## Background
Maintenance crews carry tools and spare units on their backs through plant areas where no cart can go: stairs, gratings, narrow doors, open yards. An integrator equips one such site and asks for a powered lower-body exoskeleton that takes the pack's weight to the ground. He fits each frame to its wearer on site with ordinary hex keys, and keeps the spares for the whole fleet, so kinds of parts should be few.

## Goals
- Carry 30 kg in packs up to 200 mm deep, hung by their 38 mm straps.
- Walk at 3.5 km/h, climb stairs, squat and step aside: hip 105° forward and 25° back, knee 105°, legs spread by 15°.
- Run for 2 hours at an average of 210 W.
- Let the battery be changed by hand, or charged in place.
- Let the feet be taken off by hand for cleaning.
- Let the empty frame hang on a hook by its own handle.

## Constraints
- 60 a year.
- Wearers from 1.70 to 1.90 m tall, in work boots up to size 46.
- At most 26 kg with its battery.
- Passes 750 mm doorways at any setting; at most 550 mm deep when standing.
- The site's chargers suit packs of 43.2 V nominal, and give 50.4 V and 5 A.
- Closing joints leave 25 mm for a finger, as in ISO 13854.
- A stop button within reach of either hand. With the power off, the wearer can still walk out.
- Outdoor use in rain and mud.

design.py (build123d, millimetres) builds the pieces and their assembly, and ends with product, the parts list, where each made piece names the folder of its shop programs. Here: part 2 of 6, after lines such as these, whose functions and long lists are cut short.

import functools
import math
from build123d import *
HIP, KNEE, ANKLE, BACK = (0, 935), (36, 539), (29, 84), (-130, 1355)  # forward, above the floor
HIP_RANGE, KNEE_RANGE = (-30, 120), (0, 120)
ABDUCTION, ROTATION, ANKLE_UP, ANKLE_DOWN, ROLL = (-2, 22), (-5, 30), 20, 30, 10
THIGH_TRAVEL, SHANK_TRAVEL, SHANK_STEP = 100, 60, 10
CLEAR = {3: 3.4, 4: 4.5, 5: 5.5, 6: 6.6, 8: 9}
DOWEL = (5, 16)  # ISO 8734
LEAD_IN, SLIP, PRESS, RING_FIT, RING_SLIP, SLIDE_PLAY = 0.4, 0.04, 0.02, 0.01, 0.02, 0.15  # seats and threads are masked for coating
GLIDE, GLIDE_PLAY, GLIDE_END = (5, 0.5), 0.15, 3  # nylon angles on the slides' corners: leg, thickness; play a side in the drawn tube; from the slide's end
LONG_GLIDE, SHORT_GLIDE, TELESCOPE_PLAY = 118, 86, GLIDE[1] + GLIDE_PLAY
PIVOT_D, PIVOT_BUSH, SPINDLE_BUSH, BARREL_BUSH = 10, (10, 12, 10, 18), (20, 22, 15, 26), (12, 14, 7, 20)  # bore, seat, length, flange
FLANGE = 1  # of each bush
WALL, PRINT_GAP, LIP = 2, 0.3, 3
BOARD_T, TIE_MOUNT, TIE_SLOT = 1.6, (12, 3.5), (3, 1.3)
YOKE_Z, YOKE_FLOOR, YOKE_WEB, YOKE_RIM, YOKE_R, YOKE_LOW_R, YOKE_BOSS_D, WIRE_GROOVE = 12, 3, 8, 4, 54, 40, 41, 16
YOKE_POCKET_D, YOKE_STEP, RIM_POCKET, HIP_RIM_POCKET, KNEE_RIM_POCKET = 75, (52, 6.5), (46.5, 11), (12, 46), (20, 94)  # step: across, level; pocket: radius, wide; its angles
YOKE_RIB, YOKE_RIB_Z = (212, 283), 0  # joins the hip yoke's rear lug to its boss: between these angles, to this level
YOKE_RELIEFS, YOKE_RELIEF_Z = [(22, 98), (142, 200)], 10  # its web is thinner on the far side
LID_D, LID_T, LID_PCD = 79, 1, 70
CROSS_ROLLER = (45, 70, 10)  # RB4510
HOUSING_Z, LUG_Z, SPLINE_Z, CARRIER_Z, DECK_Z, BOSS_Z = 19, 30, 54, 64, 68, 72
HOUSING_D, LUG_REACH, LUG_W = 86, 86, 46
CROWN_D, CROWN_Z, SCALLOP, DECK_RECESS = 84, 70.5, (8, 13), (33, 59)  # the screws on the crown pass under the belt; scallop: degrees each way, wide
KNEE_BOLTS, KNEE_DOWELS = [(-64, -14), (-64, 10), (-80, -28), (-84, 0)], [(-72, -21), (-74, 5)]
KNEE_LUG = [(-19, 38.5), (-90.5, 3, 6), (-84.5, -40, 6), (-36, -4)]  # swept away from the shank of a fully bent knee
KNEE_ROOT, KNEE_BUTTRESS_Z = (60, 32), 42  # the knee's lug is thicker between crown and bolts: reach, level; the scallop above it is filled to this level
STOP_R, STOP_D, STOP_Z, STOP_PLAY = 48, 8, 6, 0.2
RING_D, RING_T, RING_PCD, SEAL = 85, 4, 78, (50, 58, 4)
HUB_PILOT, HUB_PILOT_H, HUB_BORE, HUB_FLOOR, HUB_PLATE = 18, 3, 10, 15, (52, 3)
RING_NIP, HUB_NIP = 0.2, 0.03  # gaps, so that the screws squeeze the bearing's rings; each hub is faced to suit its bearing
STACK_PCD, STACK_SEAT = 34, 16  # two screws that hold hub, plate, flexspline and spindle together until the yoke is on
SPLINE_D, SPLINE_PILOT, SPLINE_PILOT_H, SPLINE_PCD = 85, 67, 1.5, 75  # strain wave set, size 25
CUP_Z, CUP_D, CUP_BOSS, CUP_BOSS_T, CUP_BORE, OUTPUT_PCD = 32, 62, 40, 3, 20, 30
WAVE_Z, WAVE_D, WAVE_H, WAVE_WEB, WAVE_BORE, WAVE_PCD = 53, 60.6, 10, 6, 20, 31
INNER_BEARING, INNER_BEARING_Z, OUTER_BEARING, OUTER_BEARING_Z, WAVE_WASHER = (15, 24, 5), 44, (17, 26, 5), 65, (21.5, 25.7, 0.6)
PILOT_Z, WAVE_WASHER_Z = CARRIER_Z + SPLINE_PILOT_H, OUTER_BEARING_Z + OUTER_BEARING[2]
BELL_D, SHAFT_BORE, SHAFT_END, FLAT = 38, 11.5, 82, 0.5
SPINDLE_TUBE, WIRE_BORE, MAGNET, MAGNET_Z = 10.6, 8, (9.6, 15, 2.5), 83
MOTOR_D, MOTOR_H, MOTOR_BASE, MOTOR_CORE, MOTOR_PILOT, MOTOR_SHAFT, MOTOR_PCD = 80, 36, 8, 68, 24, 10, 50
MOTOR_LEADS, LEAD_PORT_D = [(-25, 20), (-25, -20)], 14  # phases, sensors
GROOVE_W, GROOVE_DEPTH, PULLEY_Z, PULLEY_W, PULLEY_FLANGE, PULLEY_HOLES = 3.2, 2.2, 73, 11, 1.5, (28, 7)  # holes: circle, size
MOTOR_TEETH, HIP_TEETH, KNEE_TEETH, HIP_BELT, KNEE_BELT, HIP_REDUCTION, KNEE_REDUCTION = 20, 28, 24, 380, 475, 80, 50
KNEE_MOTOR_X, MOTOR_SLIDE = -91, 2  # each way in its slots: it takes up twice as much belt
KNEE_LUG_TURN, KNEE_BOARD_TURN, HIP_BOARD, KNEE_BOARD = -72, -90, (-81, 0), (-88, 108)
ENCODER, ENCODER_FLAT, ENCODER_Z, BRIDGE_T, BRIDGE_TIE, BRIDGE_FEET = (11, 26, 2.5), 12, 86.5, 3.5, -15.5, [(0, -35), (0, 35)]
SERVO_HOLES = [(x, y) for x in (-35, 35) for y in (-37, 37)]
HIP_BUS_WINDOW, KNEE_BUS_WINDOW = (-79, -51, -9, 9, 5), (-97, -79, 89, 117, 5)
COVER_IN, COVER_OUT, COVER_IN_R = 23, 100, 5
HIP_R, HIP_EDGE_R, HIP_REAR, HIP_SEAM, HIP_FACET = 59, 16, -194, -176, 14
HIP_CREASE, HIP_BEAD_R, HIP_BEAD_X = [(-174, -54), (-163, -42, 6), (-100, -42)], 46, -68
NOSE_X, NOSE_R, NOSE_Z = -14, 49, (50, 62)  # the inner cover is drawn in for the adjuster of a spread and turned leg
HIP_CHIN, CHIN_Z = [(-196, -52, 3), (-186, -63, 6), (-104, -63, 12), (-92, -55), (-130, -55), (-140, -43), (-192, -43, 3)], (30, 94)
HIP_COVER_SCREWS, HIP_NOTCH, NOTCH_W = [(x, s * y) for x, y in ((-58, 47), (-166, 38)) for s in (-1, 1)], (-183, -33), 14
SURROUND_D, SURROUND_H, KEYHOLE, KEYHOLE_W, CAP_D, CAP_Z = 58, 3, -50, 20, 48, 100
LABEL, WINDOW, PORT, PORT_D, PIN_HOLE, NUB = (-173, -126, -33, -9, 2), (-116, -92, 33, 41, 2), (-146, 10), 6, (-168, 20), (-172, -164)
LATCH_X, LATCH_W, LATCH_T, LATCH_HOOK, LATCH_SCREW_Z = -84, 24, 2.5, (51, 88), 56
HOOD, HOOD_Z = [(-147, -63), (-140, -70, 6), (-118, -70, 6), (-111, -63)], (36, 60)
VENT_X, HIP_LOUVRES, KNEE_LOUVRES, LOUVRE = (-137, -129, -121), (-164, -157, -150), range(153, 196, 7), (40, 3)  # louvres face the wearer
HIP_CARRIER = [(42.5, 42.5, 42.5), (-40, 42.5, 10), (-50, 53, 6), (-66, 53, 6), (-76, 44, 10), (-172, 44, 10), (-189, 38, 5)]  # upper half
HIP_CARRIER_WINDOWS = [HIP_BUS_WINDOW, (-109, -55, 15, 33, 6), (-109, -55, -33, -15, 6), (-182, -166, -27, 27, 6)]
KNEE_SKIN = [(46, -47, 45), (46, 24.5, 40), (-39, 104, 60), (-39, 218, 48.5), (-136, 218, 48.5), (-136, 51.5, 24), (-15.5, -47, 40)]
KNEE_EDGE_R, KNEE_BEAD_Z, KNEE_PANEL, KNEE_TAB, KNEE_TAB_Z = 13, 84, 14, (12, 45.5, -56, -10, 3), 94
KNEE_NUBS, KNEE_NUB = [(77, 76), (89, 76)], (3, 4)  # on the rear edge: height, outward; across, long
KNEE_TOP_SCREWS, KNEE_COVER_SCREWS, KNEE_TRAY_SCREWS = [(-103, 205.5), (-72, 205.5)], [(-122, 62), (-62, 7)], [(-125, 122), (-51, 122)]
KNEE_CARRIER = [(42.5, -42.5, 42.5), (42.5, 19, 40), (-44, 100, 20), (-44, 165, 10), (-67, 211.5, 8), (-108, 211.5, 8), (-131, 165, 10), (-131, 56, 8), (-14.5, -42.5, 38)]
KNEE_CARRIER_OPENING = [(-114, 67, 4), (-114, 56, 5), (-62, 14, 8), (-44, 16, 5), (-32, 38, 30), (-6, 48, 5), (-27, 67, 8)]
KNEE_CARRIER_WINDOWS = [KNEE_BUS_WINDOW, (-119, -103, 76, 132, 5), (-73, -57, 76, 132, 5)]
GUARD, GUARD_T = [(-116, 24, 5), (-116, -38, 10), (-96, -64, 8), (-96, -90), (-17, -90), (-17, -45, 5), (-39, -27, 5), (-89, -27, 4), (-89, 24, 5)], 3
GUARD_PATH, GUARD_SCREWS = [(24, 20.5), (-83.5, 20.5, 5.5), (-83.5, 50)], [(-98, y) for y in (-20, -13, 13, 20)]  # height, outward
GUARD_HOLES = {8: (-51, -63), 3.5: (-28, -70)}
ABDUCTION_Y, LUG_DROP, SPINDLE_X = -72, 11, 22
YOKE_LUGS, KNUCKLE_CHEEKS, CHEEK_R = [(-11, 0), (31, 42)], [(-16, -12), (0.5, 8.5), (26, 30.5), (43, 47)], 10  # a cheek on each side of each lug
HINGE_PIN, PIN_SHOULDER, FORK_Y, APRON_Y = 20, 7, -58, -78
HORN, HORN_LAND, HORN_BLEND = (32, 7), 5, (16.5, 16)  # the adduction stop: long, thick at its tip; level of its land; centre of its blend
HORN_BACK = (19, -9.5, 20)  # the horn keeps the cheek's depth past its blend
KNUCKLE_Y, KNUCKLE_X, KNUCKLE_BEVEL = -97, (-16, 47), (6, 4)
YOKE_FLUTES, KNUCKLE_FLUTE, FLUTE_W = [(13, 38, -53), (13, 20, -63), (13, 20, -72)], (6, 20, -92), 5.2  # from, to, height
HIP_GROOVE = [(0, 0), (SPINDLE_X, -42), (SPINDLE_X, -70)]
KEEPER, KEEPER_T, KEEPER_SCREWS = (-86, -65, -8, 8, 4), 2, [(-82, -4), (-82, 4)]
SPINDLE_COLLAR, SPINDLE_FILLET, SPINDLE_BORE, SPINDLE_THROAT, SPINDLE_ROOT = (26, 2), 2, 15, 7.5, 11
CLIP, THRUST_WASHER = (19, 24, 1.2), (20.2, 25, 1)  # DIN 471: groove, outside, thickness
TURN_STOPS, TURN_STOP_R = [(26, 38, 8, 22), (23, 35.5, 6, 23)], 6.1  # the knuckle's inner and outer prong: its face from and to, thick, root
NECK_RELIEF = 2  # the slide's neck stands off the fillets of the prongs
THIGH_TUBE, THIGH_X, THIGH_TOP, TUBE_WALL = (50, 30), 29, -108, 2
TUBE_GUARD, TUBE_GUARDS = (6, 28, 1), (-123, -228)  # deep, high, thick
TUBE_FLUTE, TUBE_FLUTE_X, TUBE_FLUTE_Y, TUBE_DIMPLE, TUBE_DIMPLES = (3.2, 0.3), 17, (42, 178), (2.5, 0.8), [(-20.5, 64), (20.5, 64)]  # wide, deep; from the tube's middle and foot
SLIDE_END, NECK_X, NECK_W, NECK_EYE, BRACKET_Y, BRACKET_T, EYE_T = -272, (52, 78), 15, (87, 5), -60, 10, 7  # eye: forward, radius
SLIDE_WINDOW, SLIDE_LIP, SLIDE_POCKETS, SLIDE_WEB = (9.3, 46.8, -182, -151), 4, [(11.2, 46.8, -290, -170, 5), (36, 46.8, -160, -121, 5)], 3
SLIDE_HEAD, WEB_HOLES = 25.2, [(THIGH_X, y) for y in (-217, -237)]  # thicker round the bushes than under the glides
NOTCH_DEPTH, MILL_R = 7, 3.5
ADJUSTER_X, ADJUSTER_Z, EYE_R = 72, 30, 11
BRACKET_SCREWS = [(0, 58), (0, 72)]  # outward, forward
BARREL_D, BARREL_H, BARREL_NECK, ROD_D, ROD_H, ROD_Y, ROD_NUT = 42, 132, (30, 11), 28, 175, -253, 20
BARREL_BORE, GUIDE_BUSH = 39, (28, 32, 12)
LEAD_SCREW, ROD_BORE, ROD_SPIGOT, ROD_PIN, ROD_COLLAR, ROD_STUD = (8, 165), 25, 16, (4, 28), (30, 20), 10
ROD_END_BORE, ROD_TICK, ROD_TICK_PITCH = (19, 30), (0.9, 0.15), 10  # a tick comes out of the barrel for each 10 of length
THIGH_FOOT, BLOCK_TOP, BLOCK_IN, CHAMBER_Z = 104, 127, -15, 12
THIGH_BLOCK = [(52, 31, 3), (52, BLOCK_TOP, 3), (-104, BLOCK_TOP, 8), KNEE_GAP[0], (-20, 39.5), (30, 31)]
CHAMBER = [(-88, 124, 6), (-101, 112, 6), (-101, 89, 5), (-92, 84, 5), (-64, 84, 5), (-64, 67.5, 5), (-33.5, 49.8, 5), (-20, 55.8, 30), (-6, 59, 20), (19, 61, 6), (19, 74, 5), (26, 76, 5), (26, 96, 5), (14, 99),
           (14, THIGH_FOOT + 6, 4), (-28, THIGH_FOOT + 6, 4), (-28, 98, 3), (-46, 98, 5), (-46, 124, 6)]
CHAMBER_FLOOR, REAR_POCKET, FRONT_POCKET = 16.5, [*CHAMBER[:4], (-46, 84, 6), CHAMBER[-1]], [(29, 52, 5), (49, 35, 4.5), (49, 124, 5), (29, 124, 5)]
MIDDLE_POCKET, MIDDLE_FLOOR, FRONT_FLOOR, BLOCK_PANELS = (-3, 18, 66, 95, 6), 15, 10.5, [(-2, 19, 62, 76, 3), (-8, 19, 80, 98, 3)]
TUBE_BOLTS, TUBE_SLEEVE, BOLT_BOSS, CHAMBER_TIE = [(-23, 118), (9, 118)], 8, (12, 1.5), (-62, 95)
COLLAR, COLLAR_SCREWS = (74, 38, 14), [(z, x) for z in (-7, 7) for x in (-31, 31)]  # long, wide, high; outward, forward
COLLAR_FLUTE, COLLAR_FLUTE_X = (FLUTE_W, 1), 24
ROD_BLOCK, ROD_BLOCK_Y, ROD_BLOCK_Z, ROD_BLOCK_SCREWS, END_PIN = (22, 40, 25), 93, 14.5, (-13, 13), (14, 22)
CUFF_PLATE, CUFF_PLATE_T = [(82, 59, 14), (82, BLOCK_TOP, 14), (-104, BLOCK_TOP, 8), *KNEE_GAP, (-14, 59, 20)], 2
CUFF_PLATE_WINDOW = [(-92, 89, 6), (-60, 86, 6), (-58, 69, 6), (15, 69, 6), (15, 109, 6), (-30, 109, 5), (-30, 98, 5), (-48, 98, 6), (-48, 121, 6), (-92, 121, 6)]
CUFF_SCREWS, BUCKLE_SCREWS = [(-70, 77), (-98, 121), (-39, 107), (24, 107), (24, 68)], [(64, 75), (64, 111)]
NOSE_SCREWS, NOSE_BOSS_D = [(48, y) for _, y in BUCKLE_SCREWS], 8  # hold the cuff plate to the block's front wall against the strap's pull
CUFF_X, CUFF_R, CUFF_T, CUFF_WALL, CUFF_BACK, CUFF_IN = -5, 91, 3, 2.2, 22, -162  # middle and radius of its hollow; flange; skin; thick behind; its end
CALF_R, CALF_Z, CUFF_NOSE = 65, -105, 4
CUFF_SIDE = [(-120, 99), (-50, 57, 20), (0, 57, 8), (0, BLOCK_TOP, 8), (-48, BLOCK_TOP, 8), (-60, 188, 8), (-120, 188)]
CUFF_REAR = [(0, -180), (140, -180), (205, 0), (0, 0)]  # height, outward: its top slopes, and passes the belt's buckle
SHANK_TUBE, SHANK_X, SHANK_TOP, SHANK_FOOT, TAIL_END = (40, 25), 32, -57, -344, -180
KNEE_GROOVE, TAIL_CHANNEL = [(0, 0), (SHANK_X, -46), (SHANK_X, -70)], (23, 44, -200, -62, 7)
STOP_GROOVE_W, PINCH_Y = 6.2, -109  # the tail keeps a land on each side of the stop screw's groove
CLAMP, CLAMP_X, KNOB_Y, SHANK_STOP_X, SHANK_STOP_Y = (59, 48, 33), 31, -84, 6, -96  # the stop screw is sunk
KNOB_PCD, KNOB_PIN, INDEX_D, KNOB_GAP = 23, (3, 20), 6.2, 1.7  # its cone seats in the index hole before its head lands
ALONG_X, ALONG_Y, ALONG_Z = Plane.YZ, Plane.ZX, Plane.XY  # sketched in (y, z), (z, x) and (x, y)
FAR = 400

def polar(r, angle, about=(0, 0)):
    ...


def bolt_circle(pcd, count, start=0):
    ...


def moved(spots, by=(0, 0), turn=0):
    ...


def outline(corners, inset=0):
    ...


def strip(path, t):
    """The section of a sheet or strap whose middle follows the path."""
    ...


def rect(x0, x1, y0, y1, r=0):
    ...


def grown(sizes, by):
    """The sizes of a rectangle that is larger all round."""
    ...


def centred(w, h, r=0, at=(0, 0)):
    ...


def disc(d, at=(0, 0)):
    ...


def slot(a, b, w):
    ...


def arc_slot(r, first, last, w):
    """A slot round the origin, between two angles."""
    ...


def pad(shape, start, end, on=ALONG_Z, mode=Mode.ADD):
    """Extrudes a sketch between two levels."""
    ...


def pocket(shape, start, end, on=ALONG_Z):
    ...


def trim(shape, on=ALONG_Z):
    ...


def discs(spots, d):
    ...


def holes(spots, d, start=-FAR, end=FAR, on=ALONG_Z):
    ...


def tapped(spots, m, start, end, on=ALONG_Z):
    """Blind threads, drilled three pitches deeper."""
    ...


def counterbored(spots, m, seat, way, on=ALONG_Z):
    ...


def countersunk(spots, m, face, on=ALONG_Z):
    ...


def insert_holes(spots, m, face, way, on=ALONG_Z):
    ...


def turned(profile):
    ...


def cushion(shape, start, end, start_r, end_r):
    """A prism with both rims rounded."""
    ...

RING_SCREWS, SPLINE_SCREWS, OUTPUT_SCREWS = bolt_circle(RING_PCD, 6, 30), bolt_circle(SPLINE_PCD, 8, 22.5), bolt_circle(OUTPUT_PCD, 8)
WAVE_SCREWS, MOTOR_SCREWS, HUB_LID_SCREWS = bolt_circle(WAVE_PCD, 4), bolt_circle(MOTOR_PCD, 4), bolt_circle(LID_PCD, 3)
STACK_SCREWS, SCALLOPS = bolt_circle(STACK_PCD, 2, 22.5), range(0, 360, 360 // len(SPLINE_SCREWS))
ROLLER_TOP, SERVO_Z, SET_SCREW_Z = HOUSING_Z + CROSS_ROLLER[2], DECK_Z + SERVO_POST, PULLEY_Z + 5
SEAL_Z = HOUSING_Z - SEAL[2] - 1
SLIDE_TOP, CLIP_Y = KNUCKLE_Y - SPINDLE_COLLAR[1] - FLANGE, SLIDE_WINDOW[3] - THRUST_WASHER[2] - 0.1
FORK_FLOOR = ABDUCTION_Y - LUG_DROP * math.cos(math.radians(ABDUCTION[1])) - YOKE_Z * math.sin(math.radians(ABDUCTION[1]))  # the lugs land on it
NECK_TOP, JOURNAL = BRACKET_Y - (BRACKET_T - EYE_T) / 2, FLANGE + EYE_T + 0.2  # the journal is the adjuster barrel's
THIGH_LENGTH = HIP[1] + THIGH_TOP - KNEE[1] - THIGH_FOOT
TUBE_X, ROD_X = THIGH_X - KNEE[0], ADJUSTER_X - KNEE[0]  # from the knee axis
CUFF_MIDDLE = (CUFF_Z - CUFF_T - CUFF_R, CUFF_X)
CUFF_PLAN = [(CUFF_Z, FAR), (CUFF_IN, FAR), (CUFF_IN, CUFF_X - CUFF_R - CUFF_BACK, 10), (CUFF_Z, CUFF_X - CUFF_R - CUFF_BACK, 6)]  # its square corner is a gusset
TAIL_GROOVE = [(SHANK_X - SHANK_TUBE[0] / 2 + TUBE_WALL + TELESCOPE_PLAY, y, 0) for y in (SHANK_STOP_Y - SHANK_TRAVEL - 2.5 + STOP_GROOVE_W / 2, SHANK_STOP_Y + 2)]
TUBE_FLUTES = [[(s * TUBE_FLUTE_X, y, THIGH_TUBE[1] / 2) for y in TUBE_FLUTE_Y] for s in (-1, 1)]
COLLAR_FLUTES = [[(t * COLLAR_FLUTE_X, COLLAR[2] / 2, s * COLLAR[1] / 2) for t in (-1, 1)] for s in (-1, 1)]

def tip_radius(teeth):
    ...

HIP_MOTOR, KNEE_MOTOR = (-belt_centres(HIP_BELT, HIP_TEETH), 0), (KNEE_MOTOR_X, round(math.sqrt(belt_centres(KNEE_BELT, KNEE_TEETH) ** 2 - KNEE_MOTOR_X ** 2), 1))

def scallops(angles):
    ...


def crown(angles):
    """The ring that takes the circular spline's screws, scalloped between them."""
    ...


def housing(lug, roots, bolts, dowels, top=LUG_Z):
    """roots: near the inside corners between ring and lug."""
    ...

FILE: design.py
@functools.cache
def make_knee_housing_right():
    """A one-legged stance bends its lug sideways, so the lug has a thick root, and a buttress joins it to the crown."""
    reach, top = KNEE_ROOT
    with BuildPart() as p:
        add(housing(outline(KNEE_LUG), KNEE_LUG[-1:], KNEE_BOLTS, KNEE_DOWELS, top))
        pad(disc(CROWN_D) - crown([180]), top, KNEE_BUTTRESS_Z)
        pocket(rect(-FAR, -reach, -FAR, FAR) + scallops(a for a in SCALLOPS if not 90 < a <= 180), LUG_Z, top)
    return p.part


def make_bearing_ring():
    low, r, floor = HOUSING_Z - RING_T, SEAL[1] / 2, SEAL_Z + SEAL[2]
    face, land = HOUSING_Z - RING_NIP, CROSS_ROLLER[1] / 2 - 0.2
    with BuildPart() as p:
        turned([(r, SEAL_Z, LEAD_IN), (r + 3, SEAL_Z, LEAD_IN), (r + 3, low), (RING_D / 2, low, LEAD_IN), (RING_D / 2, face), (land, face), (land, HOUSING_Z),
                (r + 2, HOUSING_Z), (r + 2, face), (r - 1.5, face), (r - 1.5, floor), (r, floor)])
        holes(RING_SCREWS, CLEAR[3])
    return p.part


def make_output_hub():
    pilot, seat, low, top = (HUB_PILOT - SLIP) / 2, CROSS_ROLLER[0] / 2, YOKE_Z - HUB_PILOT_H, ROLLER_TOP - HUB_NIP
    with BuildPart() as p:
        turned([(HUB_BORE / 2, low, 1), (pilot, low, LEAD_IN), (pilot, YOKE_Z), (SEAL[0] / 2, YOKE_Z, LEAD_IN), (SEAL[0] / 2, HOUSING_Z, 0.8), (seat, HOUSING_Z), (seat, top, LEAD_IN),
                (CUP_BORE / 2, top, LEAD_IN), (CUP_BORE / 2, HUB_FLOOR), (HUB_BORE / 2, HUB_FLOOR)])
        holes(OUTPUT_SCREWS, CLEAR[5])
        holes(STACK_SCREWS, CLEAR[3])
        holes(STACK_SCREWS, 5.8, YOKE_Z, STACK_SEAT)
    return p.part


def make_hub_plate():
    with BuildPart() as p:
        turned([(CUP_BORE / 2, ROLLER_TOP), (HUB_PLATE[0] / 2, ROLLER_TOP), (HUB_PLATE[0] / 2, ROLLER_TOP + HUB_PLATE[1], LEAD_IN), (CUP_BORE / 2, ROLLER_TOP + HUB_PLATE[1], LEAD_IN)])
        holes(OUTPUT_SCREWS, CLEAR[5])
        holes(STACK_SCREWS, CLEAR[3])
    return p.part


def make_output_spindle():
    """Nut ring of the flexspline, seat of the inner input bearing, and the tube that takes the wires and the encoder's magnet."""
    low, face, pilot, seat = ROLLER_TOP - 3, CUP_Z + CUP_BOSS_T, (CUP_BORE - SLIP) / 2, (INNER_BEARING[0] - RING_SLIP) / 2  # f6 for bearing 6802
    top, seat_top = MAGNET_Z + MAGNET[2], INNER_BEARING_Z + INNER_BEARING[2]
    with BuildPart() as p:
        turned([(WIRE_BORE / 2, low, 1), (pilot, low, LEAD_IN), (pilot, face), (CUP_BOSS / 2, face, 0.8), (CUP_BOSS / 2, INNER_BEARING_Z - 1, LEAD_IN), (seat + 1.2, INNER_BEARING_Z - 1),
                (seat + 1.2, INNER_BEARING_Z), (seat, INNER_BEARING_Z), (seat, seat_top, LEAD_IN), (SPINDLE_TUBE / 2, seat_top), (SPINDLE_TUBE / 2, MAGNET_Z),
                (MAGNET[0] / 2 - 0.03, MAGNET_Z), (MAGNET[0] / 2 - 0.03, top), (WIRE_BORE / 2, top, 0.3)])
        holes(OUTPUT_SCREWS, 5)
        holes(STACK_SCREWS, 3)
    return p.part


def make_input_shaft():
    low, seat, pilot, journal = INNER_BEARING_Z, (INNER_BEARING[1] - RING_FIT) / 2, (WAVE_BORE - SLIP) / 2, (OUTER_BEARING[0] + RING_FIT) / 2  # N7 for bearing 6802, k5 for 6803
    shoulder = low + INNER_BEARING[2]
    with BuildPart() as p:
        turned([(seat, low, LEAD_IN), (BELL_D / 2, low, LEAD_IN), (BELL_D / 2, WAVE_Z, LEAD_IN), (pilot, WAVE_Z), (pilot, OUTER_BEARING_Z, LEAD_IN), (journal, OUTER_BEARING_Z), (journal, SHAFT_END, LEAD_IN),
                (SHAFT_BORE / 2, SHAFT_END), (SHAFT_BORE / 2, shoulder + 1), (seat - 2, shoulder + 1), (seat - 2, shoulder), (seat, shoulder)])
        holes(WAVE_SCREWS, 3)
        pocket(rect(OUTER_BEARING[0] / 2 - FLAT, FAR, -FAR, FAR), PULLEY_Z + 1, FAR)
    return p.part


def pulley(teeth, bore, profile, start, end):
    """Cuts the grooves and the set screw's thread into a turned blank."""
    r = tip_radius(teeth)
    with BuildPart() as p:
        turned(profile)
        pocket(Sketch([slot(polar(r - GROOVE_DEPTH + GROOVE_W / 2, a), polar(r, a), GROOVE_W).face() for a in (360 * k / teeth for k in range(teeth))]), start, end)
        holes([(0, SET_SCREW_Z)], 4, bore / 4, FAR, ALONG_X)
    return p.part


def make_motor_pulley():
    r, low, top = tip_radius(MOTOR_TEETH), PULLEY_Z - PULLEY_FLANGE, PULLEY_Z + PULLEY_W
    return pulley(MOTOR_TEETH, MOTOR_SHAFT, [(MOTOR_SHAFT / 2, low, LEAD_IN), (r + 2, low), (r + 2, PULLEY_Z), (r, PULLEY_Z), (r, top), (MOTOR_SHAFT / 2, top, LEAD_IN)], PULLEY_Z, top)


def joint_pulley(teeth):
    r, bore, low, top = tip_radius(teeth), (OUTER_BEARING[0] + SLIP) / 2, OUTER_BEARING_Z + OUTER_BEARING[2], PULLEY_Z + PULLEY_W
    return pulley(teeth, 2 * bore, [(bore, low, 0.3), (bore + 1.3, low), (bore + 1.3, PULLEY_Z), (r, PULLEY_Z), (r, top), (r + 2, top), (r + 2, top + PULLEY_FLANGE), (bore, top + PULLEY_FLANGE, LEAD_IN)], PULLEY_Z, top)


def make_hip_pulley():
    with BuildPart() as p:
        add(joint_pulley(HIP_TEETH))
        holes(bolt_circle(PULLEY_HOLES[0], 6, 30), PULLEY_HOLES[1])
    return p.part


def make_knee_pulley():
    return joint_pulley(KNEE_TEETH)


def encoder_outline(more=0):
    return disc(ENCODER[1] + 2 * more) - rect(ENCODER_FLAT + more, FAR, -FAR, FAR)


def make_encoder_bridge():
    """A ledge sets the encoder's gap, and a flat its angle."""
    top = ENCODER_Z + BRIDGE_T
    with BuildPart() as p:
        pad(disc(ENCODER[1] + 8) + slot(*BRIDGE_FEET, 10) + rect(BRIDGE_TIE - 3.5, 0, -2.5, 2.5, 1), ENCODER_Z, top)
        pocket(centred(*TIE_SLOT[::-1], at=(top - BRIDGE_T / 2, BRIDGE_TIE)), -FAR, FAR, ALONG_Y)
        pad(discs(BRIDGE_FEET, 10), BOSS_Z, ENCODER_Z)
        holes([(0, 0)], ENCODER[1] - 3)
        pocket(encoder_outline(0.1), ENCODER_Z, ENCODER_Z + ENCODER[2])
        counterbored(BRIDGE_FEET, 3, BOSS_Z + 4, 1)
    return p.part


def carrier(shape, windows, turn, motor, board, board_turn):
    """The plate that closes the reducer and carries motor and servo board. The motor is drawn back in its slots to tension the belt, and clamped by its four screws."""
    way = math.degrees(math.atan2(motor[1], motor[0]))
    motor_slot = lambda at, w: slot(polar(-MOTOR_SLIDE, way, at), polar(MOTOR_SLIDE, way, at), w)
    with BuildPart() as p:
        pad(shape, CARRIER_Z, DECK_Z)
        pad(crown(turn + a for a in SCALLOPS if a % 180 != 90) - disc(DECK_RECESS[1]), DECK_Z, CROWN_Z)  # whole under the encoder bridge's feet
        pad(disc(DECK_RECESS[0]) + discs(moved(BRIDGE_FEET, turn=turn), 10), DECK_Z, BOSS_Z)
        holes([(0, 0)], SPLINE_PILOT, CARRIER_Z, PILOT_Z)  # H7 for the circular spline
        holes([(0, 0)], OUTER_BEARING[1] + RING_SLIP, CARRIER_Z, WAVE_WASHER_Z + WAVE_WASHER[2])  # G7 for bearing 6803
        holes([(0, 0)], WAVE_WASHER[0])
        holes(moved(SPLINE_SCREWS, turn=turn), CLEAR[4])
        holes(moved(BRIDGE_FEET, turn=turn) + moved(SERVO_HOLES, board, board_turn), 3)
        holes(moved(MOTOR_LEADS, motor, board_turn), LEAD_PORT_D)
        for window in [*windows, motor_slot(motor, MOTOR_PILOT + 0.1), *(motor_slot(at, CLEAR[4]) for at in moved(MOTOR_SCREWS, motor))]:
            pocket(window, CARRIER_Z, DECK_Z)
    return p.part


def make_hip_carrier():
    shape = outline(HIP_CARRIER + [(x, -y, r) for x, y, r in HIP_CARRIER[::-1]])
    with BuildPart() as p:
        add(carrier(shape, [rect(*w) for w in HIP_CARRIER_WINDOWS], 0, HIP_MOTOR, HIP_BOARD, 0))
        holes(HIP_COVER_SCREWS, CLEAR[3])
        holes([HIP_NOTCH, (HIP_NOTCH[0], -HIP_NOTCH[1])], 3)
    return p.part


@functools.cache
def make_knee_carrier_right():
    with BuildPart() as p:
        add(carrier(outline(KNEE_CARRIER), [outline(KNEE_CARRIER_OPENING), *(rect(*w) for w in KNEE_CARRIER_WINDOWS)], KNEE_LUG_TURN, KNEE_MOTOR, KNEE_BOARD, KNEE_BOARD_TURN))
        holes(KNEE_COVER_SCREWS, CLEAR[3])
        holes(KNEE_TOP_SCREWS + KNEE_TRAY_SCREWS, 3)
    return p.part


def stop_groove(first, last):
    """The closed groove in a yoke's rim in which the stop pin runs between two angles. Its ends meet the pin under the housing's lug, where no finger reaches."""
    play = math.degrees(STOP_PLAY / STOP_R)
    return arc_slot(STOP_R, first + play, last - play, STOP_D + 2 * STOP_PLAY)


def inside_corners(part, near):
    return [min(part.edges().filter_by(Axis.Z), key=lambda e: math.dist((e.center().X, e.center().Y), at)) for at in near]


def web_slot(d, first, last):
    """The room between a yoke's wall and its boss or step, between two angles."""
    return arc_slot((YOKE_POCKET_D + d) / 4, first, last, (YOKE_POCKET_D - d) / 2)


def yoke(rear, front, end, stops, rim_pocket, turn, groove):
    """A hollow hub with an arm. Its rim meets the stop pin, and the wires leave the hollow axis by its groove."""
    hollow = (disc(YOKE_POCKET_D) - discs(bolt_circle(YOKE_POCKET_D, len(HUB_LID_SCREWS)), 12)).face()
    hollow = Sketch([hollow.fillet_2d(4.5, [v for v in hollow.vertices() if abs(math.hypot(v.X, v.Y) - YOKE_POCKET_D / 2) < 0.01])])
    with BuildPart() as rim:
        pad(disc(2 * YOKE_R) + rect(rear, front, end, 0), YOKE_RIM, YOKE_Z)
        fillet(inside_corners(rim, [(x, -math.sqrt(YOKE_R ** 2 - x ** 2)) for x in (rear, front)]), MILL_R)
    with BuildPart() as p:
        pad(disc(2 * YOKE_LOW_R) + outline([(rear, end), (front, end), (front, (YOKE_LOW_R - front * math.cos(math.pi / 9)) / math.sin(math.pi / 9), 30), polar(YOKE_LOW_R - 0.02, 20), (rear, 0)]), -YOKE_Z, YOKE_RIM)
        fillet(inside_corners(p, [(rear, -math.sqrt(YOKE_LOW_R ** 2 - rear ** 2))]), 7)
        add(rim.part)
        pocket(stop_groove(*stops), STOP_Z - 0.5, FAR)
        pocket(arc_slot(RIM_POCKET[0], *rim_pocket, RIM_POCKET[1]), -FAR, YOKE_Z - WALL)
        pocket(hollow + [slot(a, b, WIRE_GROOVE) for a, b in zip(groove, groove[1:])], -FAR, YOKE_WEB)
        pad(disc(YOKE_STEP[0]), YOKE_STEP[1], YOKE_WEB)
        pad(disc(YOKE_BOSS_D), YOKE_FLOOR, YOKE_WEB)
        holes([(0, 0)], HUB_PILOT)
        holes(moved(OUTPUT_SCREWS, turn=turn), CLEAR[5])
        tapped(HUB_LID_SCREWS, 3, -YOKE_Z, -YOKE_Z + 7)
    return p.part


@functools.cache
def make_hip_yoke_right():
    """Two lugs carry the knuckle, whose horn lands on the floor beside the wires' groove. A fluted apron covers the wires."""
    (rear, rear_in), (front_in, front) = YOKE_LUGS
    horn, cheek = KNUCKLE_CHEEKS[1][1] + 0.7, KNUCKLE_CHEEKS[2][0] - 1.5
    with BuildPart() as p:
        add(yoke(rear, front, ABDUCTION_Y - LUG_DROP, (180 - HIP_RANGE[1], 180 - HIP_RANGE[0]), HIP_RIM_POCKET, 0, HIP_GROOVE))
        for d, level, last in ((*YOKE_STEP, YOKE_RELIEFS[-1][1]), (YOKE_BOSS_D, YOKE_RIB_Z, YOKE_RIB[0])):
            pad(disc(YOKE_POCKET_D) - disc(d) - web_slot(d, YOKE_RIB[1] - 360, last), level, YOKE_WEB)
        holes([(0, 0)], YOKE_BOSS_D + 4, YOKE_RIB_Z, YOKE_FLOOR)  # room for the screws' heads
        for angles in YOKE_RELIEFS:
            pocket(web_slot(YOKE_STEP[0], *angles), YOKE_WEB, YOKE_RELIEF_Z)
        pocket(rect(rear_in, horn, -FAR, FORK_Y + 2, 4.5) + rect(cheek, front_in, -FAR, FORK_Y, 3.2) + rect(rear_in, front_in, -FAR, APRON_Y), -FAR, FAR)
        pocket(rect(rear_in, horn, -FAR, -YOKE_STEP[0] / 2 - 2, 4.5), -FAR, HORN_LAND)
        pocket(rect(horn - 1, cheek + 1, -FAR, FORK_Y - 4), -FAR, YOKE_WEB)
        for x0, x1, y in YOKE_FLUTES:
            pocket(slot((x0, y), (x1, y), FLUTE_W), YOKE_Z - 1, FAR)
        holes([(ABDUCTION_Y, 0)], PIVOT_BUSH[1], on=ALONG_X)
    return p.part


@functools.cache
def make_knee_yoke_right():
    """Its tail is the shank's inner slide."""
    wide, thick = (s / 2 - TUBE_WALL - TELESCOPE_PLAY for s in SHANK_TUBE)
    rear, front = SHANK_X - wide, SHANK_X + wide
    with BuildPart() as p:
        add(yoke(rear, front, TAIL_END, [180 + KNEE_LUG_TURN + a for a in KNEE_RANGE], KNEE_RIM_POCKET, KNEE_LUG_TURN, KNEE_GROOVE))
        for s in (-1, 1):
            pocket(rect(0, FAR, -FAR, SHANK_TOP), s * thick, s * FAR)
        pocket(rect(*TAIL_CHANNEL), -FAR, YOKE_WEB)
        pocket(slot(*(at[1:] for at in TAIL_GROOVE), STOP_GROOVE_W), rear, rear + NOTCH_DEPTH, ALONG_X)
        holes([(KNOB_Y - y, 0) for y in range(0, SHANK_TRAVEL + 1, SHANK_STEP)], INDEX_D, SHANK_X, FAR, ALONG_X)
    return p.part


def make_hub_lid():
    with BuildPart() as p:
        pad(disc(LID_D), 0, LID_T)
        holes(HUB_LID_SCREWS, CLEAR[3])
    return p.part


# ---------------------------------------------------------------- Drive covers
@functools.cache
def hip_skin(inset):
    rear, r, out = HIP_REAR + inset, HIP_R - inset, COVER_OUT - inset
    with BuildPart() as relief:
        turned([(NOSE_R - inset, 0), (FAR, 0), (FAR, NOSE_Z[1] + inset / 2), (r + 0.5, NOSE_Z[1] + inset / 2), (NOSE_R - inset, NOSE_Z[0] + inset / 2)])
        trim(rect(NOSE_X - inset, 2 * HIP_R, -2 * HIP_R, 2 * HIP_R))
    with BuildPart() as p:
        add(cushion(slot((-FAR + HIP_R, 0), (0, 0), 2 * r), COVER_IN + inset, out, COVER_IN_R - inset, HIP_EDGE_R - inset))
        trim(outline([(rear, -r + 11, 6), (rear + 24, -r - 11), (FAR, -r - 11), (FAR, r + 11), (rear + 24, r + 11), (rear, r - 11, 6)]))
        pocket(outline([(out + HIP_FACET, 2 * HIP_SEAM - HIP_REAR + inset / 3), (out + HIP_FACET, -FAR), (out - 2 * HIP_FACET, 2 * HIP_REAR - HIP_SEAM + inset / 3)]), -FAR, FAR, ALONG_Y)
        add(relief.part, mode=Mode.SUBTRACT)
    return p.part


@functools.cache
def knee_skin(inset):
    return cushion(outline(KNEE_SKIN, inset), COVER_IN + inset, COVER_OUT - inset, COVER_IN_R - inset, KNEE_EDGE_R - inset)


def half_shell(skin, outer, bosses, swellings=()):
    """One side of a cover with its lapped seam; bosses stand inside it, swellings outside."""
    everywhere = centred(2 * FAR, 2 * FAR)
    with BuildPart() as room:
        add(skin(WALL))
        for shape, start, end in bosses:
            pocket(shape, start, end)
    with BuildPart() as lap:
        add(skin((WALL + (-PRINT_GAP if outer else PRINT_GAP)) / 2))
        pad(everywhere, CARRIER_Z, CARRIER_Z + LIP + PRINT_GAP * outer, mode=Mode.INTERSECT)
    with BuildPart() as p:
        add(skin(0))
        for swelling in swellings:
            add(swelling)
        pocket(everywhere, CARRIER_Z, -FAR if outer else FAR)
        add(lap.part, mode=Mode.SUBTRACT if outer else Mode.ADD)
        add(room.part, mode=Mode.SUBTRACT)
    return p.part


def housing_opening():
    half = LUG_W / 2 + 0.6
    return disc(HOUSING_D + 0.8) + outline([(-LUG_REACH - 0.6, -half, 7), (-43, -half), (-30, -half - 7), (-30, half + 7), (-43, half), (-LUG_REACH - 0.6, half, 7)])


def hip_chin():
    return cushion(outline(HIP_CHIN), *CHIN_Z, 2, 2)


def latch_lands(reach, more):
    return [rect(LATCH_X - LATCH_W / 2 - more, LATCH_X + LATCH_W / 2 + more, *sorted((s * reach, s * FAR))) for s in (-1, 1)]

@functools.cache
def make_hip_outer_cover_right():
    notch = lambda w: slot((-FAR, HIP_NOTCH[1]), HIP_NOTCH, w)
    bosses = [(discs(HIP_COVER_SCREWS, 8.5), DECK_Z, FAR), (notch(NOTCH_W + 2 * WALL), DECK_Z, FAR)] + [(land, LATCH_HOOK[1] - WALL, FAR) for land in latch_lands(LATCH_HOOK[0] - WALL, WALL)]
    top, r = COVER_OUT + SURROUND_H, HIP_BEAD_R
    with BuildPart() as seam:
        pad(rect(HIP_SEAM + 0.5, HIP_SEAM + 1.5, HIP_NOTCH[1] + NOTCH_W, FAR), CARRIER_Z + 2 * LIP, FAR)
        pad(strip(HIP_CREASE, 1.2), CHIN_Z[1] + 0.5, FAR)
        pad(strip([(HIP_BEAD_X, -r), (r, -r, r), (r, r, r), (HIP_BEAD_X, r)], 1.6), CHIN_Z[1], FAR)
        add(hip_skin(0.6), mode=Mode.SUBTRACT)
    with BuildPart() as p:
        add(half_shell(hip_skin, True, bosses, [hip_chin()]))
        turned([(0, COVER_OUT - 1), (SURROUND_D / 2, COVER_OUT - 1), (SURROUND_D / 2, top, 2.5), (0, top)])
        add(cushion(slot((KEYHOLE, 0), (0, 0), KEYHOLE_W), COVER_OUT - 1, top - 0.5, 0, 2))
        pocket(disc(CAP_D + PRINT_GAP), CAP_Z, FAR)
        pocket(slot((KEYHOLE - 2, 0), (-SURROUND_D / 2 - 3, 0), KEYHOLE_W / 2), top - 2, FAR)
        pocket(rect(*LABEL), COVER_OUT - 0.6, FAR)
        pocket(rect(*WINDOW), COVER_OUT - 1, FAR)
        pocket(rect(WINDOW[0] + 1.5, WINDOW[1] - 1.5, WINDOW[2] + 1.5, WINDOW[3] - 1.5, 1), COVER_OUT - 2 * WALL, FAR)
        holes([PORT], PORT_D, COVER_OUT - 2 * WALL)
        holes([PIN_HOLE], 2, COVER_OUT - 2 * WALL)
        pad(rect(*NUB, HIP_R - 1, HIP_R + 2, 1), BOSS_Z, BOSS_Z + 10)
        add(seam.part, mode=Mode.SUBTRACT)
        for land in latch_lands(LATCH_HOOK[0] - PRINT_GAP, PRINT_GAP):
            pocket(land, LATCH_HOOK[1], FAR)
        pocket(notch(NOTCH_W), BOSS_Z, FAR)
        holes([HIP_NOTCH], CLEAR[3])
        insert_holes(HIP_COVER_SCREWS, 3, DECK_Z, 1)
    return p.part


@functools.cache
def make_hip_inner_cover_right():
    latch_bosses = [(centred(10, 18, at=(LATCH_X, s * HIP_R)), 0, LATCH_SCREW_Z + 5) for s in (-1, 1)]
    with BuildPart() as p:
        add(half_shell(hip_skin, False, [(discs(HIP_COVER_SCREWS, 10), 0, CARRIER_Z), *latch_bosses], [hip_chin()]))
        pocket(housing_opening(), 0, LUG_Z)
        counterbored(HIP_COVER_SCREWS, 3, CARRIER_Z - 4, -1)
        for s in (-1, 1):
            insert_holes([(LATCH_SCREW_Z, LATCH_X)], 3, s * HIP_R, -s, ALONG_Y)
        for x in VENT_X:
            pocket(slot((HOOD_Z[0] + 6, x), (HOOD_Z[1] - 6, x), 4), -HIP_R + 2 * WALL, -FAR, ALONG_Y)
        for x in HIP_LOUVRES:
            pocket(centred(*LOUVRE[::-1], 1, (x, 0)), 0, LUG_Z)
    return p.part


def make_hip_cap():
    with BuildPart() as p:
        turned([(0, 0), (CAP_D / 2, 0), (CAP_D / 2, 2, 0.6), (19, 2), (19, 3.5, 0.6), (8, 3.5), (8, 4.5, 0.5), (3, 4.5), (3, 3.5), (0, 3.5)])
    return p.part


def make_cover_latch():
    top = HIP_R + LATCH_T
    with BuildPart() as p:
        pad(outline([(HIP_R, LATCH_SCREW_Z - 7), (top, LATCH_SCREW_Z - 7, 1), (top, LATCH_HOOK[1] + 4, 3), (LATCH_HOOK[0], LATCH_HOOK[1] + 4, 1), LATCH_HOOK, (HIP_R, LATCH_HOOK[1])]), -LATCH_W / 2, LATCH_W / 2, ALONG_X)
        countersunk([(LATCH_SCREW_Z, 0)], 3, top, ALONG_Y)
    return p.part


def make_vent_hood():
    half = (HOOD_Z[1] - HOOD_Z[0]) / 2
    with BuildPart() as p:
        pad(outline(HOOD), -half, half)
        for x in VENT_X:
            pocket(centred(4, 8, 1, (x, HOOD[0][1])), -half + WALL, half - WALL)
            pocket(slot((-half + 6, x), (half - 6, x), 1.5), -FAR, FAR, ALONG_Y)
    return p.part


def make_charge_window():
    with BuildPart() as p:
        pad(centred(WINDOW[1] - WINDOW[0] - PRINT_GAP, WINDOW[3] - WINDOW[2] - PRINT_GAP, WINDOW[4]), 0, 1.5)
    return p.part


@functools.cache
def make_hip_guard_right():
    with BuildPart() as p:
        pad(strip(GUARD_PATH, GUARD_T), -FAR, FAR, ALONG_X)
        trim(outline(GUARD))
        holes(GUARD_SCREWS, 3)
        holes(HIP_COVER_SCREWS[:1], 10)  # for the driver
        for d, at in GUARD_HOLES.items():
            holes([at], d)
    return p.part


@functools.cache
def make_knee_outer_cover_right():
    with BuildPart() as bead:
        pad(outline(KNEE_SKIN, 3.5) - outline(KNEE_SKIN, 5), KNEE_BEAD_Z, FAR)
        add(knee_skin(0.9), mode=Mode.SUBTRACT)
    with BuildPart() as tab:
        add(cushion(rect(*KNEE_TAB), CARRIER_Z + 2 * LIP, KNEE_TAB_Z, 0, 2.5))
        add(knee_skin(WALL / 2), mode=Mode.SUBTRACT)
        pocket(rect(*grown(KNEE_TAB, -WALL)), 0, KNEE_TAB_Z - WALL)
    with BuildPart() as p:
        add(half_shell(knee_skin, True, [(discs(KNEE_COVER_SCREWS, 8.5), DECK_Z, FAR), (discs(KNEE_TOP_SCREWS, 11.5), DECK_Z, FAR)]))
        add(bead.part, mode=Mode.SUBTRACT)
        add(tab.part)
        pad(discs(KNEE_NUBS, KNEE_NUB[0]), KNEE_SKIN[4][0], KNEE_SKIN[4][0] - KNEE_NUB[1], ALONG_X)
        add(cushion(outline(KNEE_SKIN, KNEE_PANEL), COVER_OUT - 1, COVER_OUT + 1, 0, 0.9))
        pocket(outline(KNEE_SKIN, KNEE_PANEL + WALL) - discs(KNEE_COVER_SCREWS + KNEE_TOP_SCREWS, 14), COVER_OUT - WALL, COVER_OUT + 1 - WALL)
        counterbored(KNEE_TOP_SCREWS, 3, BOSS_Z, 1)
        insert_holes(KNEE_COVER_SCREWS, 3, DECK_Z, 1)
    return p.part


@functools.cache
def make_knee_inner_cover_right():
    screws = KNEE_COVER_SCREWS + KNEE_TRAY_SCREWS
    with BuildPart() as p:
        add(half_shell(knee_skin, False, [(discs(screws, 10), 0, CARRIER_Z)]))
        pocket(Rot(Z=KNEE_LUG_TURN) * (disc(HOUSING_D + 0.8) + outline(KNEE_LUG, -0.6) + disc(31, KNEE_LUG[-1])), 0, LUG_Z)
        pocket(rect(*KNEE_BUS_WINDOW), 0, LUG_Z)
        for y in KNEE_LOUVRES:
            pocket(centred(*LOUVRE, 1, (KNEE_MOTOR[0], y)), 0, LUG_Z)
        counterbored(screws, 3, CARRIER_Z - 4, -1)
    return p.part


# ---------------------------------------------------------------- Thigh
def turn_stops():
    """The fork whose faces the slide's neck meets, as (outward, forward) corners. The cuff's greatest yaw, 55 N m, is 1.7 kN and 70 MPa on a face."""
    prongs, front = [], KNUCKLE_X[1]
    for s, angle, (start, reach, thick, root) in zip((-1, 1), ROTATION, TURN_STOPS):
        (z, x), tip, back = moved([(s * NECK_W / 2, start), (s * NECK_W / 2, reach), (s * (NECK_W / 2 + thick), reach - 2)], (0, SPINDLE_X), -angle)
        prongs.append([(s * CHEEK_R, root - TURN_STOP_R), (s * CHEEK_R, root, TURN_STOP_R), (*back, 3), tip, (z, min(x, front), TURN_STOP_R)])
    return [*prongs[0], (CHEEK_R, front), *prongs[1][::-1]]


def knuckle_head():
    """Two forks, which hold their pins at both ends, and the horn that takes the load's moment in a one-legged stance."""
    (rear, front), (long, tip), (run, rise), blend = KNUCKLE_X, HORN, KNUCKLE_BEVEL, HORN_BLEND
    cheek = outline([(KNUCKLE_Y, -CHEEK_R), (ABDUCTION_Y + CHEEK_R, -CHEEK_R, CHEEK_R), (ABDUCTION_Y + CHEEK_R, CHEEK_R, CHEEK_R), (KNUCKLE_Y, CHEEK_R)])
    horn = outline([polar(CHEEK_R - 0.02, -88), HORN_BACK, (long, HORN_LAND - tip, 3), (long, HORN_LAND, 0.5), (blend[0], HORN_LAND), blend, (0, 0)]) - disc(2 * (math.hypot(*blend) - CHEEK_R + 0.02), blend)
    with BuildPart() as p:
        pad(rect(KNUCKLE_Y, FORK_FLOOR, -CHEEK_R, CHEEK_R), rear, front, ALONG_X)
        pad(outline(turn_stops()), KNUCKLE_Y, FORK_FLOOR, ALONG_Y)
        for faces in KNUCKLE_CHEEKS:
            pad(cheek, *faces, ALONG_X)
        pad(Pos(ABDUCTION_Y) * Rot(Z=ABDUCTION[0]) * horn, *KNUCKLE_CHEEKS[1], ALONG_X)
        pocket(outline([(front - run, KNUCKLE_Y), (FAR, KNUCKLE_Y), (FAR, KNUCKLE_Y + rise), (front, KNUCKLE_Y + rise, TURN_STOP_R)]), -FAR, FAR)
        pocket(slot(KNUCKLE_FLUTE[::2], KNUCKLE_FLUTE[1:], FLUTE_W), CHEEK_R - 1, FAR)
        holes([(ABDUCTION_Y, 0)], PIN_SHOULDER, on=ALONG_X)
        for face, way in ((rear, 1), (front, -1)):
            holes([(ABDUCTION_Y, 0)], PIVOT_D - PRESS, face, face + way * HINGE_PIN, ALONG_X)
            holes(KEEPER_SCREWS, 3, face, face + way * 4, ALONG_X)
    return p.part


def spindle_profile():
    """The leg's rotation spindle, as (radius, distance below the knuckle)."""
    r, groove, (collar, thick) = (SPINDLE_BUSH[0] - SLIP) / 2, KNUCKLE_Y - CLIP_Y, SPINDLE_COLLAR
    below, tip = groove + CLIP[2] + 0.1, groove + 4
    return [(0, 0), (collar / 2, 0), (collar / 2, thick), (r, thick, SPINDLE_FILLET), (r, groove), (CLIP[0] / 2, groove), (CLIP[0] / 2, below), (r, below), (r, tip - 0.6), (r - 0.6, tip), (0, tip)]


@functools.cache
def make_hip_knuckle_right():
    """Quenched and tempered steel. The spindle is left thick at its rounded root: 210 MPa under the hip's peak torque in a one-legged stance."""
    with BuildPart() as spindle:
        revolve(Plane.XZ * outline(spindle_profile()), Axis.Z)
    with BuildPart() as p:
        add(knuckle_head())
        add(Pos(SPINDLE_X, KNUCKLE_Y) * Rot(X=90) * spindle.part)
        holes([(0, SPINDLE_X)], SPINDLE_THROAT, on=ALONG_Y)
        holes([(0, SPINDLE_X)], SPINDLE_BORE, KNUCKLE_Y - SPINDLE_ROOT, -FAR, ALONG_Y)
    return p.part


def make_pin_keeper():
    with BuildPart() as p:
        pad(rect(*KEEPER), -KEEPER_T / 2, KEEPER_T / 2, ALONG_X)
        holes(KEEPER_SCREWS, CLEAR[3], on=ALONG_X)
    return p.part


def make_thigh_slide():
    wide, thick = (s / 2 - TUBE_WALL - TELESCOPE_PLAY for s in THIGH_TUBE)
    rear, front, (x0, x1, sill, roof), (run, rise), (eye_x, eye) = THIGH_X - wide, THIGH_X + wide, SLIDE_WINDOW, KNUCKLE_BEVEL, NECK_EYE
    with BuildPart() as p:
        pad(outline([(rear, SLIDE_END, 2), (front, SLIDE_END, 2), (front, THIGH_TOP - 11, 5), (front - 3.2, THIGH_TOP - 6, MILL_R), (front - 3.2, THIGH_TOP, MILL_R), (front + 10, THIGH_TOP, 4), (NECK_X[1], NECK_TOP - 18, 6),
                     (NECK_X[1], NECK_TOP - 2 * eye, MILL_R), (eye_x + eye, NECK_TOP - 2 * eye, eye), (eye_x + eye, NECK_TOP, eye), (NECK_X[0], NECK_TOP),
                     (NECK_X[0] + NECK_RELIEF, SLIDE_TOP + rise + 2, MILL_R), (NECK_X[0] - run - 1.5, SLIDE_TOP, MILL_R), (rear, SLIDE_TOP)]), -SLIDE_HEAD / 2, SLIDE_HEAD / 2)
        pocket(outline([(x0, sill, 5), (x1, sill, 5), (x1, roof, MILL_R), (x0, roof)]) + disc(2 * MILL_R, (x0 + MILL_R, roof)), -FAR, FAR)
        for s in (-1, 1):
            pocket(outline([(front + 3, -FAR), (FAR, -FAR), (FAR, 0), (0, 0), (0, SLIDE_TOP + 2), (front + 3, SLIDE_TOP + 2, 4)]), s * NECK_W / 2, s * FAR)
            pocket(rect(-FAR, FAR, -FAR, SLIDE_END + GLIDE_END + LONG_GLIDE + 1), s * thick, s * FAR)
            for sizes in SLIDE_POCKETS:
                pocket(rect(*sizes), s * SLIDE_WEB / 2, s * FAR)
        holes(WEB_HOLES, 13)
        holes([(eye_x, NECK_TOP - eye)], CLEAR[4])
        holes([(0, SPINDLE_X)], SPINDLE_BUSH[1], SLIDE_TOP, roof + SLIDE_LIP, ALONG_Y)
        holes([(0, SPINDLE_X)], SPINDLE_BUSH[0] + 0.5, SLIDE_TOP, roof, ALONG_Y)
        tapped(BRACKET_SCREWS, 5, NECK_TOP, NECK_TOP - 12, ALONG_Y)
    return p.part


def make_adjuster_bracket():
    """Takes the leg's load from the barrel: 80 MPa through its screw holes at a heel strike of 900 N."""
    heel, front, tip = -NECK_W / 2, ADJUSTER_X + EYE_R, ADJUSTER_Z + EYE_R
    with BuildPart() as p:
        pad(outline([(heel, NECK_X[0], 2), (NECK_W / 2 + 2, NECK_X[0], 6), (tip, ADJUSTER_X - 7.5, EYE_R), (tip, front, EYE_R), (heel, front, 6)]), -BRACKET_T / 2, BRACKET_T / 2, ALONG_Y)
        for s in (-1, 1):
            pocket(rect(ADJUSTER_Z - 10.5, FAR, -FAR, FAR), s * EYE_T / 2, s * FAR, ALONG_Y)
        holes([(ADJUSTER_Z, ADJUSTER_X)], BARREL_BUSH[1], on=ALONG_Y)
        holes(BRACKET_SCREWS, CLEAR[5], on=ALONG_Y)
    return p.part


def make_adjuster_barrel():
    """Turned by hand with its lead screw. Z = 0 is the shoulder that bears on the bush."""
    journal, top, low, bore = (BARREL_BUSH[0] - SLIP) / 2, JOURNAL, -BARREL_NECK[1] - BARREL_H + FLANGE, BARREL_BORE / 2
    with BuildPart() as p:
        turned([(bore, low, LEAD_IN), (BARREL_D / 2, low, 0.8), (BARREL_D / 2, low + BARREL_H, 2), (BARREL_NECK[0] / 2, low + BARREL_H), (BARREL_NECK[0] / 2, -1, 0.8), (BARREL_BUSH[3] / 2, -1), (BARREL_BUSH[3] / 2, 0), (journal, 0), (journal, top, LEAD_IN),
                (LEAD_SCREW[0] / 2, top), (LEAD_SCREW[0] / 2, -13), (bore, -13)])
    return p.part


def make_barrel_guide():
    bore, seat, high = GUIDE_BUSH[1] / 2, BARREL_BORE / 2 + 2 * PRESS, GUIDE_BUSH[2]
    with BuildPart() as p:
        turned([(bore, 0, LEAD_IN), (seat, 0), (seat, high, 0.8), (bore, high)])
    return p.part


def make_adjuster_rod():
    r, bore, (wide, deep), mouth = ROD_D / 2, ROD_BORE / 2, ROD_TICK, BRACKET_Y - BARREL_NECK[1] - BARREL_H - ROD_Y
    ticks = [corner for z in range(mouth + ROD_TICK_PITCH, mouth + THIGH_TRAVEL + 1, ROD_TICK_PITCH) for corner in ((r, z - wide), (r - deep, z - wide), (r - deep, z), (r, z))]
    with BuildPart() as p:
        turned([(bore, 0), (r, 0, LEAD_IN), *ticks, (r, ROD_H, 1), (LEAD_SCREW[0] / 2, ROD_H), (LEAD_SCREW[0] / 2, ROD_H - ROD_NUT), (bore, ROD_H - ROD_NUT)])
        holes([(0, ROD_SPIGOT / 2)], ROD_PIN[0] - PRESS, on=ALONG_X)
    return p.part


def make_rod_end():
    (d, high), stud, spigot = ROD_COLLAR, (ROD_STUD - SLIP) / 2, ROD_BORE / 2 - SLIP
    pin = KNEE[1] + ROD_BLOCK_Y - HIP[1] - ROD_Y
    seat, bore, floor = pin + ROD_BLOCK[1] / 2, ROD_END_BORE[0] / 2, ROD_SPIGOT - ROD_END_BORE[1]
    with BuildPart() as p:
        turned([(0, pin - 37), (3, pin - 37, 0.8), (3, pin - 22), (stud, pin - 22, 1), (stud, seat), (9, seat, LEAD_IN), (9, -high), (d / 2, -high, 4), (d / 2, 0, 0.8), (spigot, 0),
                (spigot, ROD_SPIGOT, 1), (bore, ROD_SPIGOT), (bore, floor), (0, floor)])
        holes([(0, pin)], CLEAR[5], on=ALONG_X)
        holes([(0, ROD_SPIGOT / 2)], ROD_PIN[0] - PRESS, on=ALONG_X)
    return p.part


def make_rod_block():
    wide, high, thick = ROD_BLOCK
    with BuildPart() as p:
        pad(centred(wide, high, 3), ROD_BLOCK_Z, ROD_BLOCK_Z + thick)
        pocket(slot((0, -6), (0, 6), 9), ROD_BLOCK_Z + thick - 1, FAR)
        holes([(ADJUSTER_Z, 0)], ROD_STUD, on=ALONG_Y)
        holes([(0, ADJUSTER_Z)], 5, on=ALONG_X)
        holes([(0, ADJUSTER_Z)], CLEAR[5], 0, FAR, ALONG_X)
        holes([(0, y) for y in ROD_BLOCK_SCREWS], 5, 0, ADJUSTER_Z)
    return p.part


def make_end_pin():
    with BuildPart() as p:
        turned([(0, -ROD_BLOCK[0] - 4), (2.5, -ROD_BLOCK[0] - 4, 0.6), (2.5, 0), (END_PIN[0] / 2, 0, 0.5), (END_PIN[0] / 2, END_PIN[1], 1.5),
                (4.5, END_PIN[1]), (4.5, 4), (0, 4)])
    return p.part


def box_tube(size, length):
    with BuildPart() as p:
        pad(centred(size[1], size[0], TUBE_WALL) - centred(size[1] - 2 * TUBE_WALL, size[0] - 2 * TUBE_WALL), 0, length, ALONG_Y)
    return p.part


def make_thigh_tube():
    with BuildPart() as p:
        add(box_tube(THIGH_TUBE, THIGH_LENGTH))
        holes(moved(TUBE_BOLTS, (-TUBE_X, -THIGH_FOOT)), CLEAR[5])
        holes(moved(TUBE_BOLTS, (-TUBE_X, -THIGH_FOOT)), TUBE_SLEEVE, -FAR, 0)
        for (*start, face), (*end, _) in TUBE_FLUTES:
            pocket(slot(start, end, TUBE_FLUTE[0]), face - TUBE_FLUTE[1], face)
        holes(TUBE_DIMPLES, TUBE_DIMPLE[0], face - TUBE_DIMPLE[1], face)
    return p.part


def make_tube_guard():
    """Covers the thigh tube's rear edges. X = 0 is the tube's face."""
    (deep, high, t), half = TUBE_GUARD, THIGH_TUBE[1] / 2 + 0.1
    with BuildPart() as p:
        pad(rect(-half - t, half + t, -t, FAR, TUBE_WALL + t) - rect(-half, half, 0, 2 * FAR, TUBE_WALL), -high / 2, high / 2, ALONG_Y)
        trim(rect(-FAR, deep, -high / 2, high / 2, 3))
    return p.part


def make_tube_sleeve():
    """Takes a bolt's clamping force across the hollow tube."""
    bore, r, long = CLEAR[5] / 2, TUBE_SLEEVE / 2 - 0.1, THIGH_TUBE[1] - TUBE_WALL
    with BuildPart() as p:
        turned([(bore, -long), (r, -long, 0.2), (r, 0), (bore, 0)])
    return p.part


@functools.cache
def make_thigh_block_right():
    """Joins the thigh tube to the knee drive; its chamber stores the wires' slack."""
    front = (outline(FRONT_POCKET) - discs(NOSE_SCREWS, NOSE_BOSS_D)).face()
    front = Sketch([front.fillet_2d(4.5, [v for v in front.vertices() if any(math.dist((v.X, v.Y), at) < NOSE_BOSS_D / 2 + 0.01 for at in NOSE_SCREWS)])])
    with BuildPart() as p:
        pad(outline(THIGH_BLOCK) - disc(2 * YOKE_R + 4), BLOCK_IN, HOUSING_Z)
        pocket(outline(CHAMBER) + discs(moved(KNEE_BOLTS, turn=KNEE_LUG_TURN), 12), BLOCK_IN, CHAMBER_Z)
        pad(slot(*TUBE_BOLTS, BOLT_BOSS[0]), HOUSING_Z, HOUSING_Z + BOLT_BOSS[1])
        for shape, floor in ((outline(REAR_POCKET), CHAMBER_FLOOR), (rect(*MIDDLE_POCKET), MIDDLE_FLOOR), (front, FRONT_FLOOR)):
            pocket(shape, BLOCK_IN, floor)
        pocket(rect(ROD_X - ROD_BLOCK[0] / 2 - 0.5, FAR, -FAR, FAR), ROD_BLOCK_Z, FAR)
        for sizes in BLOCK_PANELS:
            pocket(rect(*sizes), HOUSING_Z - 1, FAR)
        pocket(rect(TUBE_X - THIGH_TUBE[0] / 2 - SLIDE_PLAY, TUBE_X + THIGH_TUBE[0] / 2 + SLIDE_PLAY, THIGH_FOOT - 4.5, FAR, 4.5), BLOCK_IN, BLOCK_IN + THIGH_TUBE[1])
        pocket(rect(*KNEE_BUS_WINDOW), -FAR, FAR)
        holes(moved(KNEE_BOLTS, turn=KNEE_LUG_TURN), CLEAR[6])
        holes(moved(KNEE_DOWELS, turn=KNEE_LUG_TURN), DOWEL[0] + SLIP / 2)
        holes(TUBE_BOLTS, 5)
        holes([(ROD_X, ROD_BLOCK_Y + y) for y in ROD_BLOCK_SCREWS], CLEAR[5])
        tapped(CUFF_SCREWS + NOSE_SCREWS, 4, BLOCK_IN, BLOCK_IN + 9)
        tapped(moved(COLLAR_SCREWS, (0, TUBE_X)), 4, BLOCK_TOP, BLOCK_TOP - 9, ALONG_Y)
    return p.part


def make_thigh_collar():
    """Props the tube in a one-legged stance: it is pushed against the tube's inner face, and then screwed down."""
    with BuildPart() as p:
        pad(centred(COLLAR[1], COLLAR[0], 9) - centred(THIGH_TUBE[1] + 2 * SLIDE_PLAY, THIGH_TUBE[0] + 2 * SLIDE_PLAY, TUBE_WALL, (SLIDE_PLAY, 0)), 0, COLLAR[2], ALONG_Y)
        counterbored(COLLAR_SCREWS, 4, COLLAR[2] - 5, 1, ALONG_Y)
        for (*start, face), (*end, _) in COLLAR_FLUTES:
            pocket(slot(start, end, COLLAR_FLUTE[0]), face - math.copysign(COLLAR_FLUTE[1], face), face)
    return p.part


def make_cuff_plate():
    with BuildPart() as p:
        pad(outline(CUFF_PLATE) - outline(CUFF_PLATE_WINDOW), -CUFF_PLATE_T / 2, CUFF_PLATE_T / 2)
        holes(CUFF_SCREWS + NOSE_SCREWS + BUCKLE_SCREWS, CLEAR[4])
        holes(TUBE_BOLTS, 11)
    return p.part


def cuff_band(inset):
    plan = (outline(CUFF_PLAN, inset) - slot(CUFF_MIDDLE, (CUFF_MIDDLE[0], FAR), 2 * (CUFF_R + inset))).face()
    nose = plan.vertices().group_by(Axis.X)[0].sort_by(Axis.Y)[-1]
    with BuildPart() as p:
        pad(Sketch([plan.fillet_2d(CUFF_NOSE - inset, [nose])]), 0, FAR, ALONG_Y)
        trim(outline(CUFF_SIDE, inset))
        trim(outline(CUFF_REAR, inset), ALONG_X)
        holes([(CALF_Z, 0)], 2 * (CALF_R + inset), -FAR, 0, ALONG_Y.rotated((0, 0, -KNEE_RANGE[1])))
    return p.part
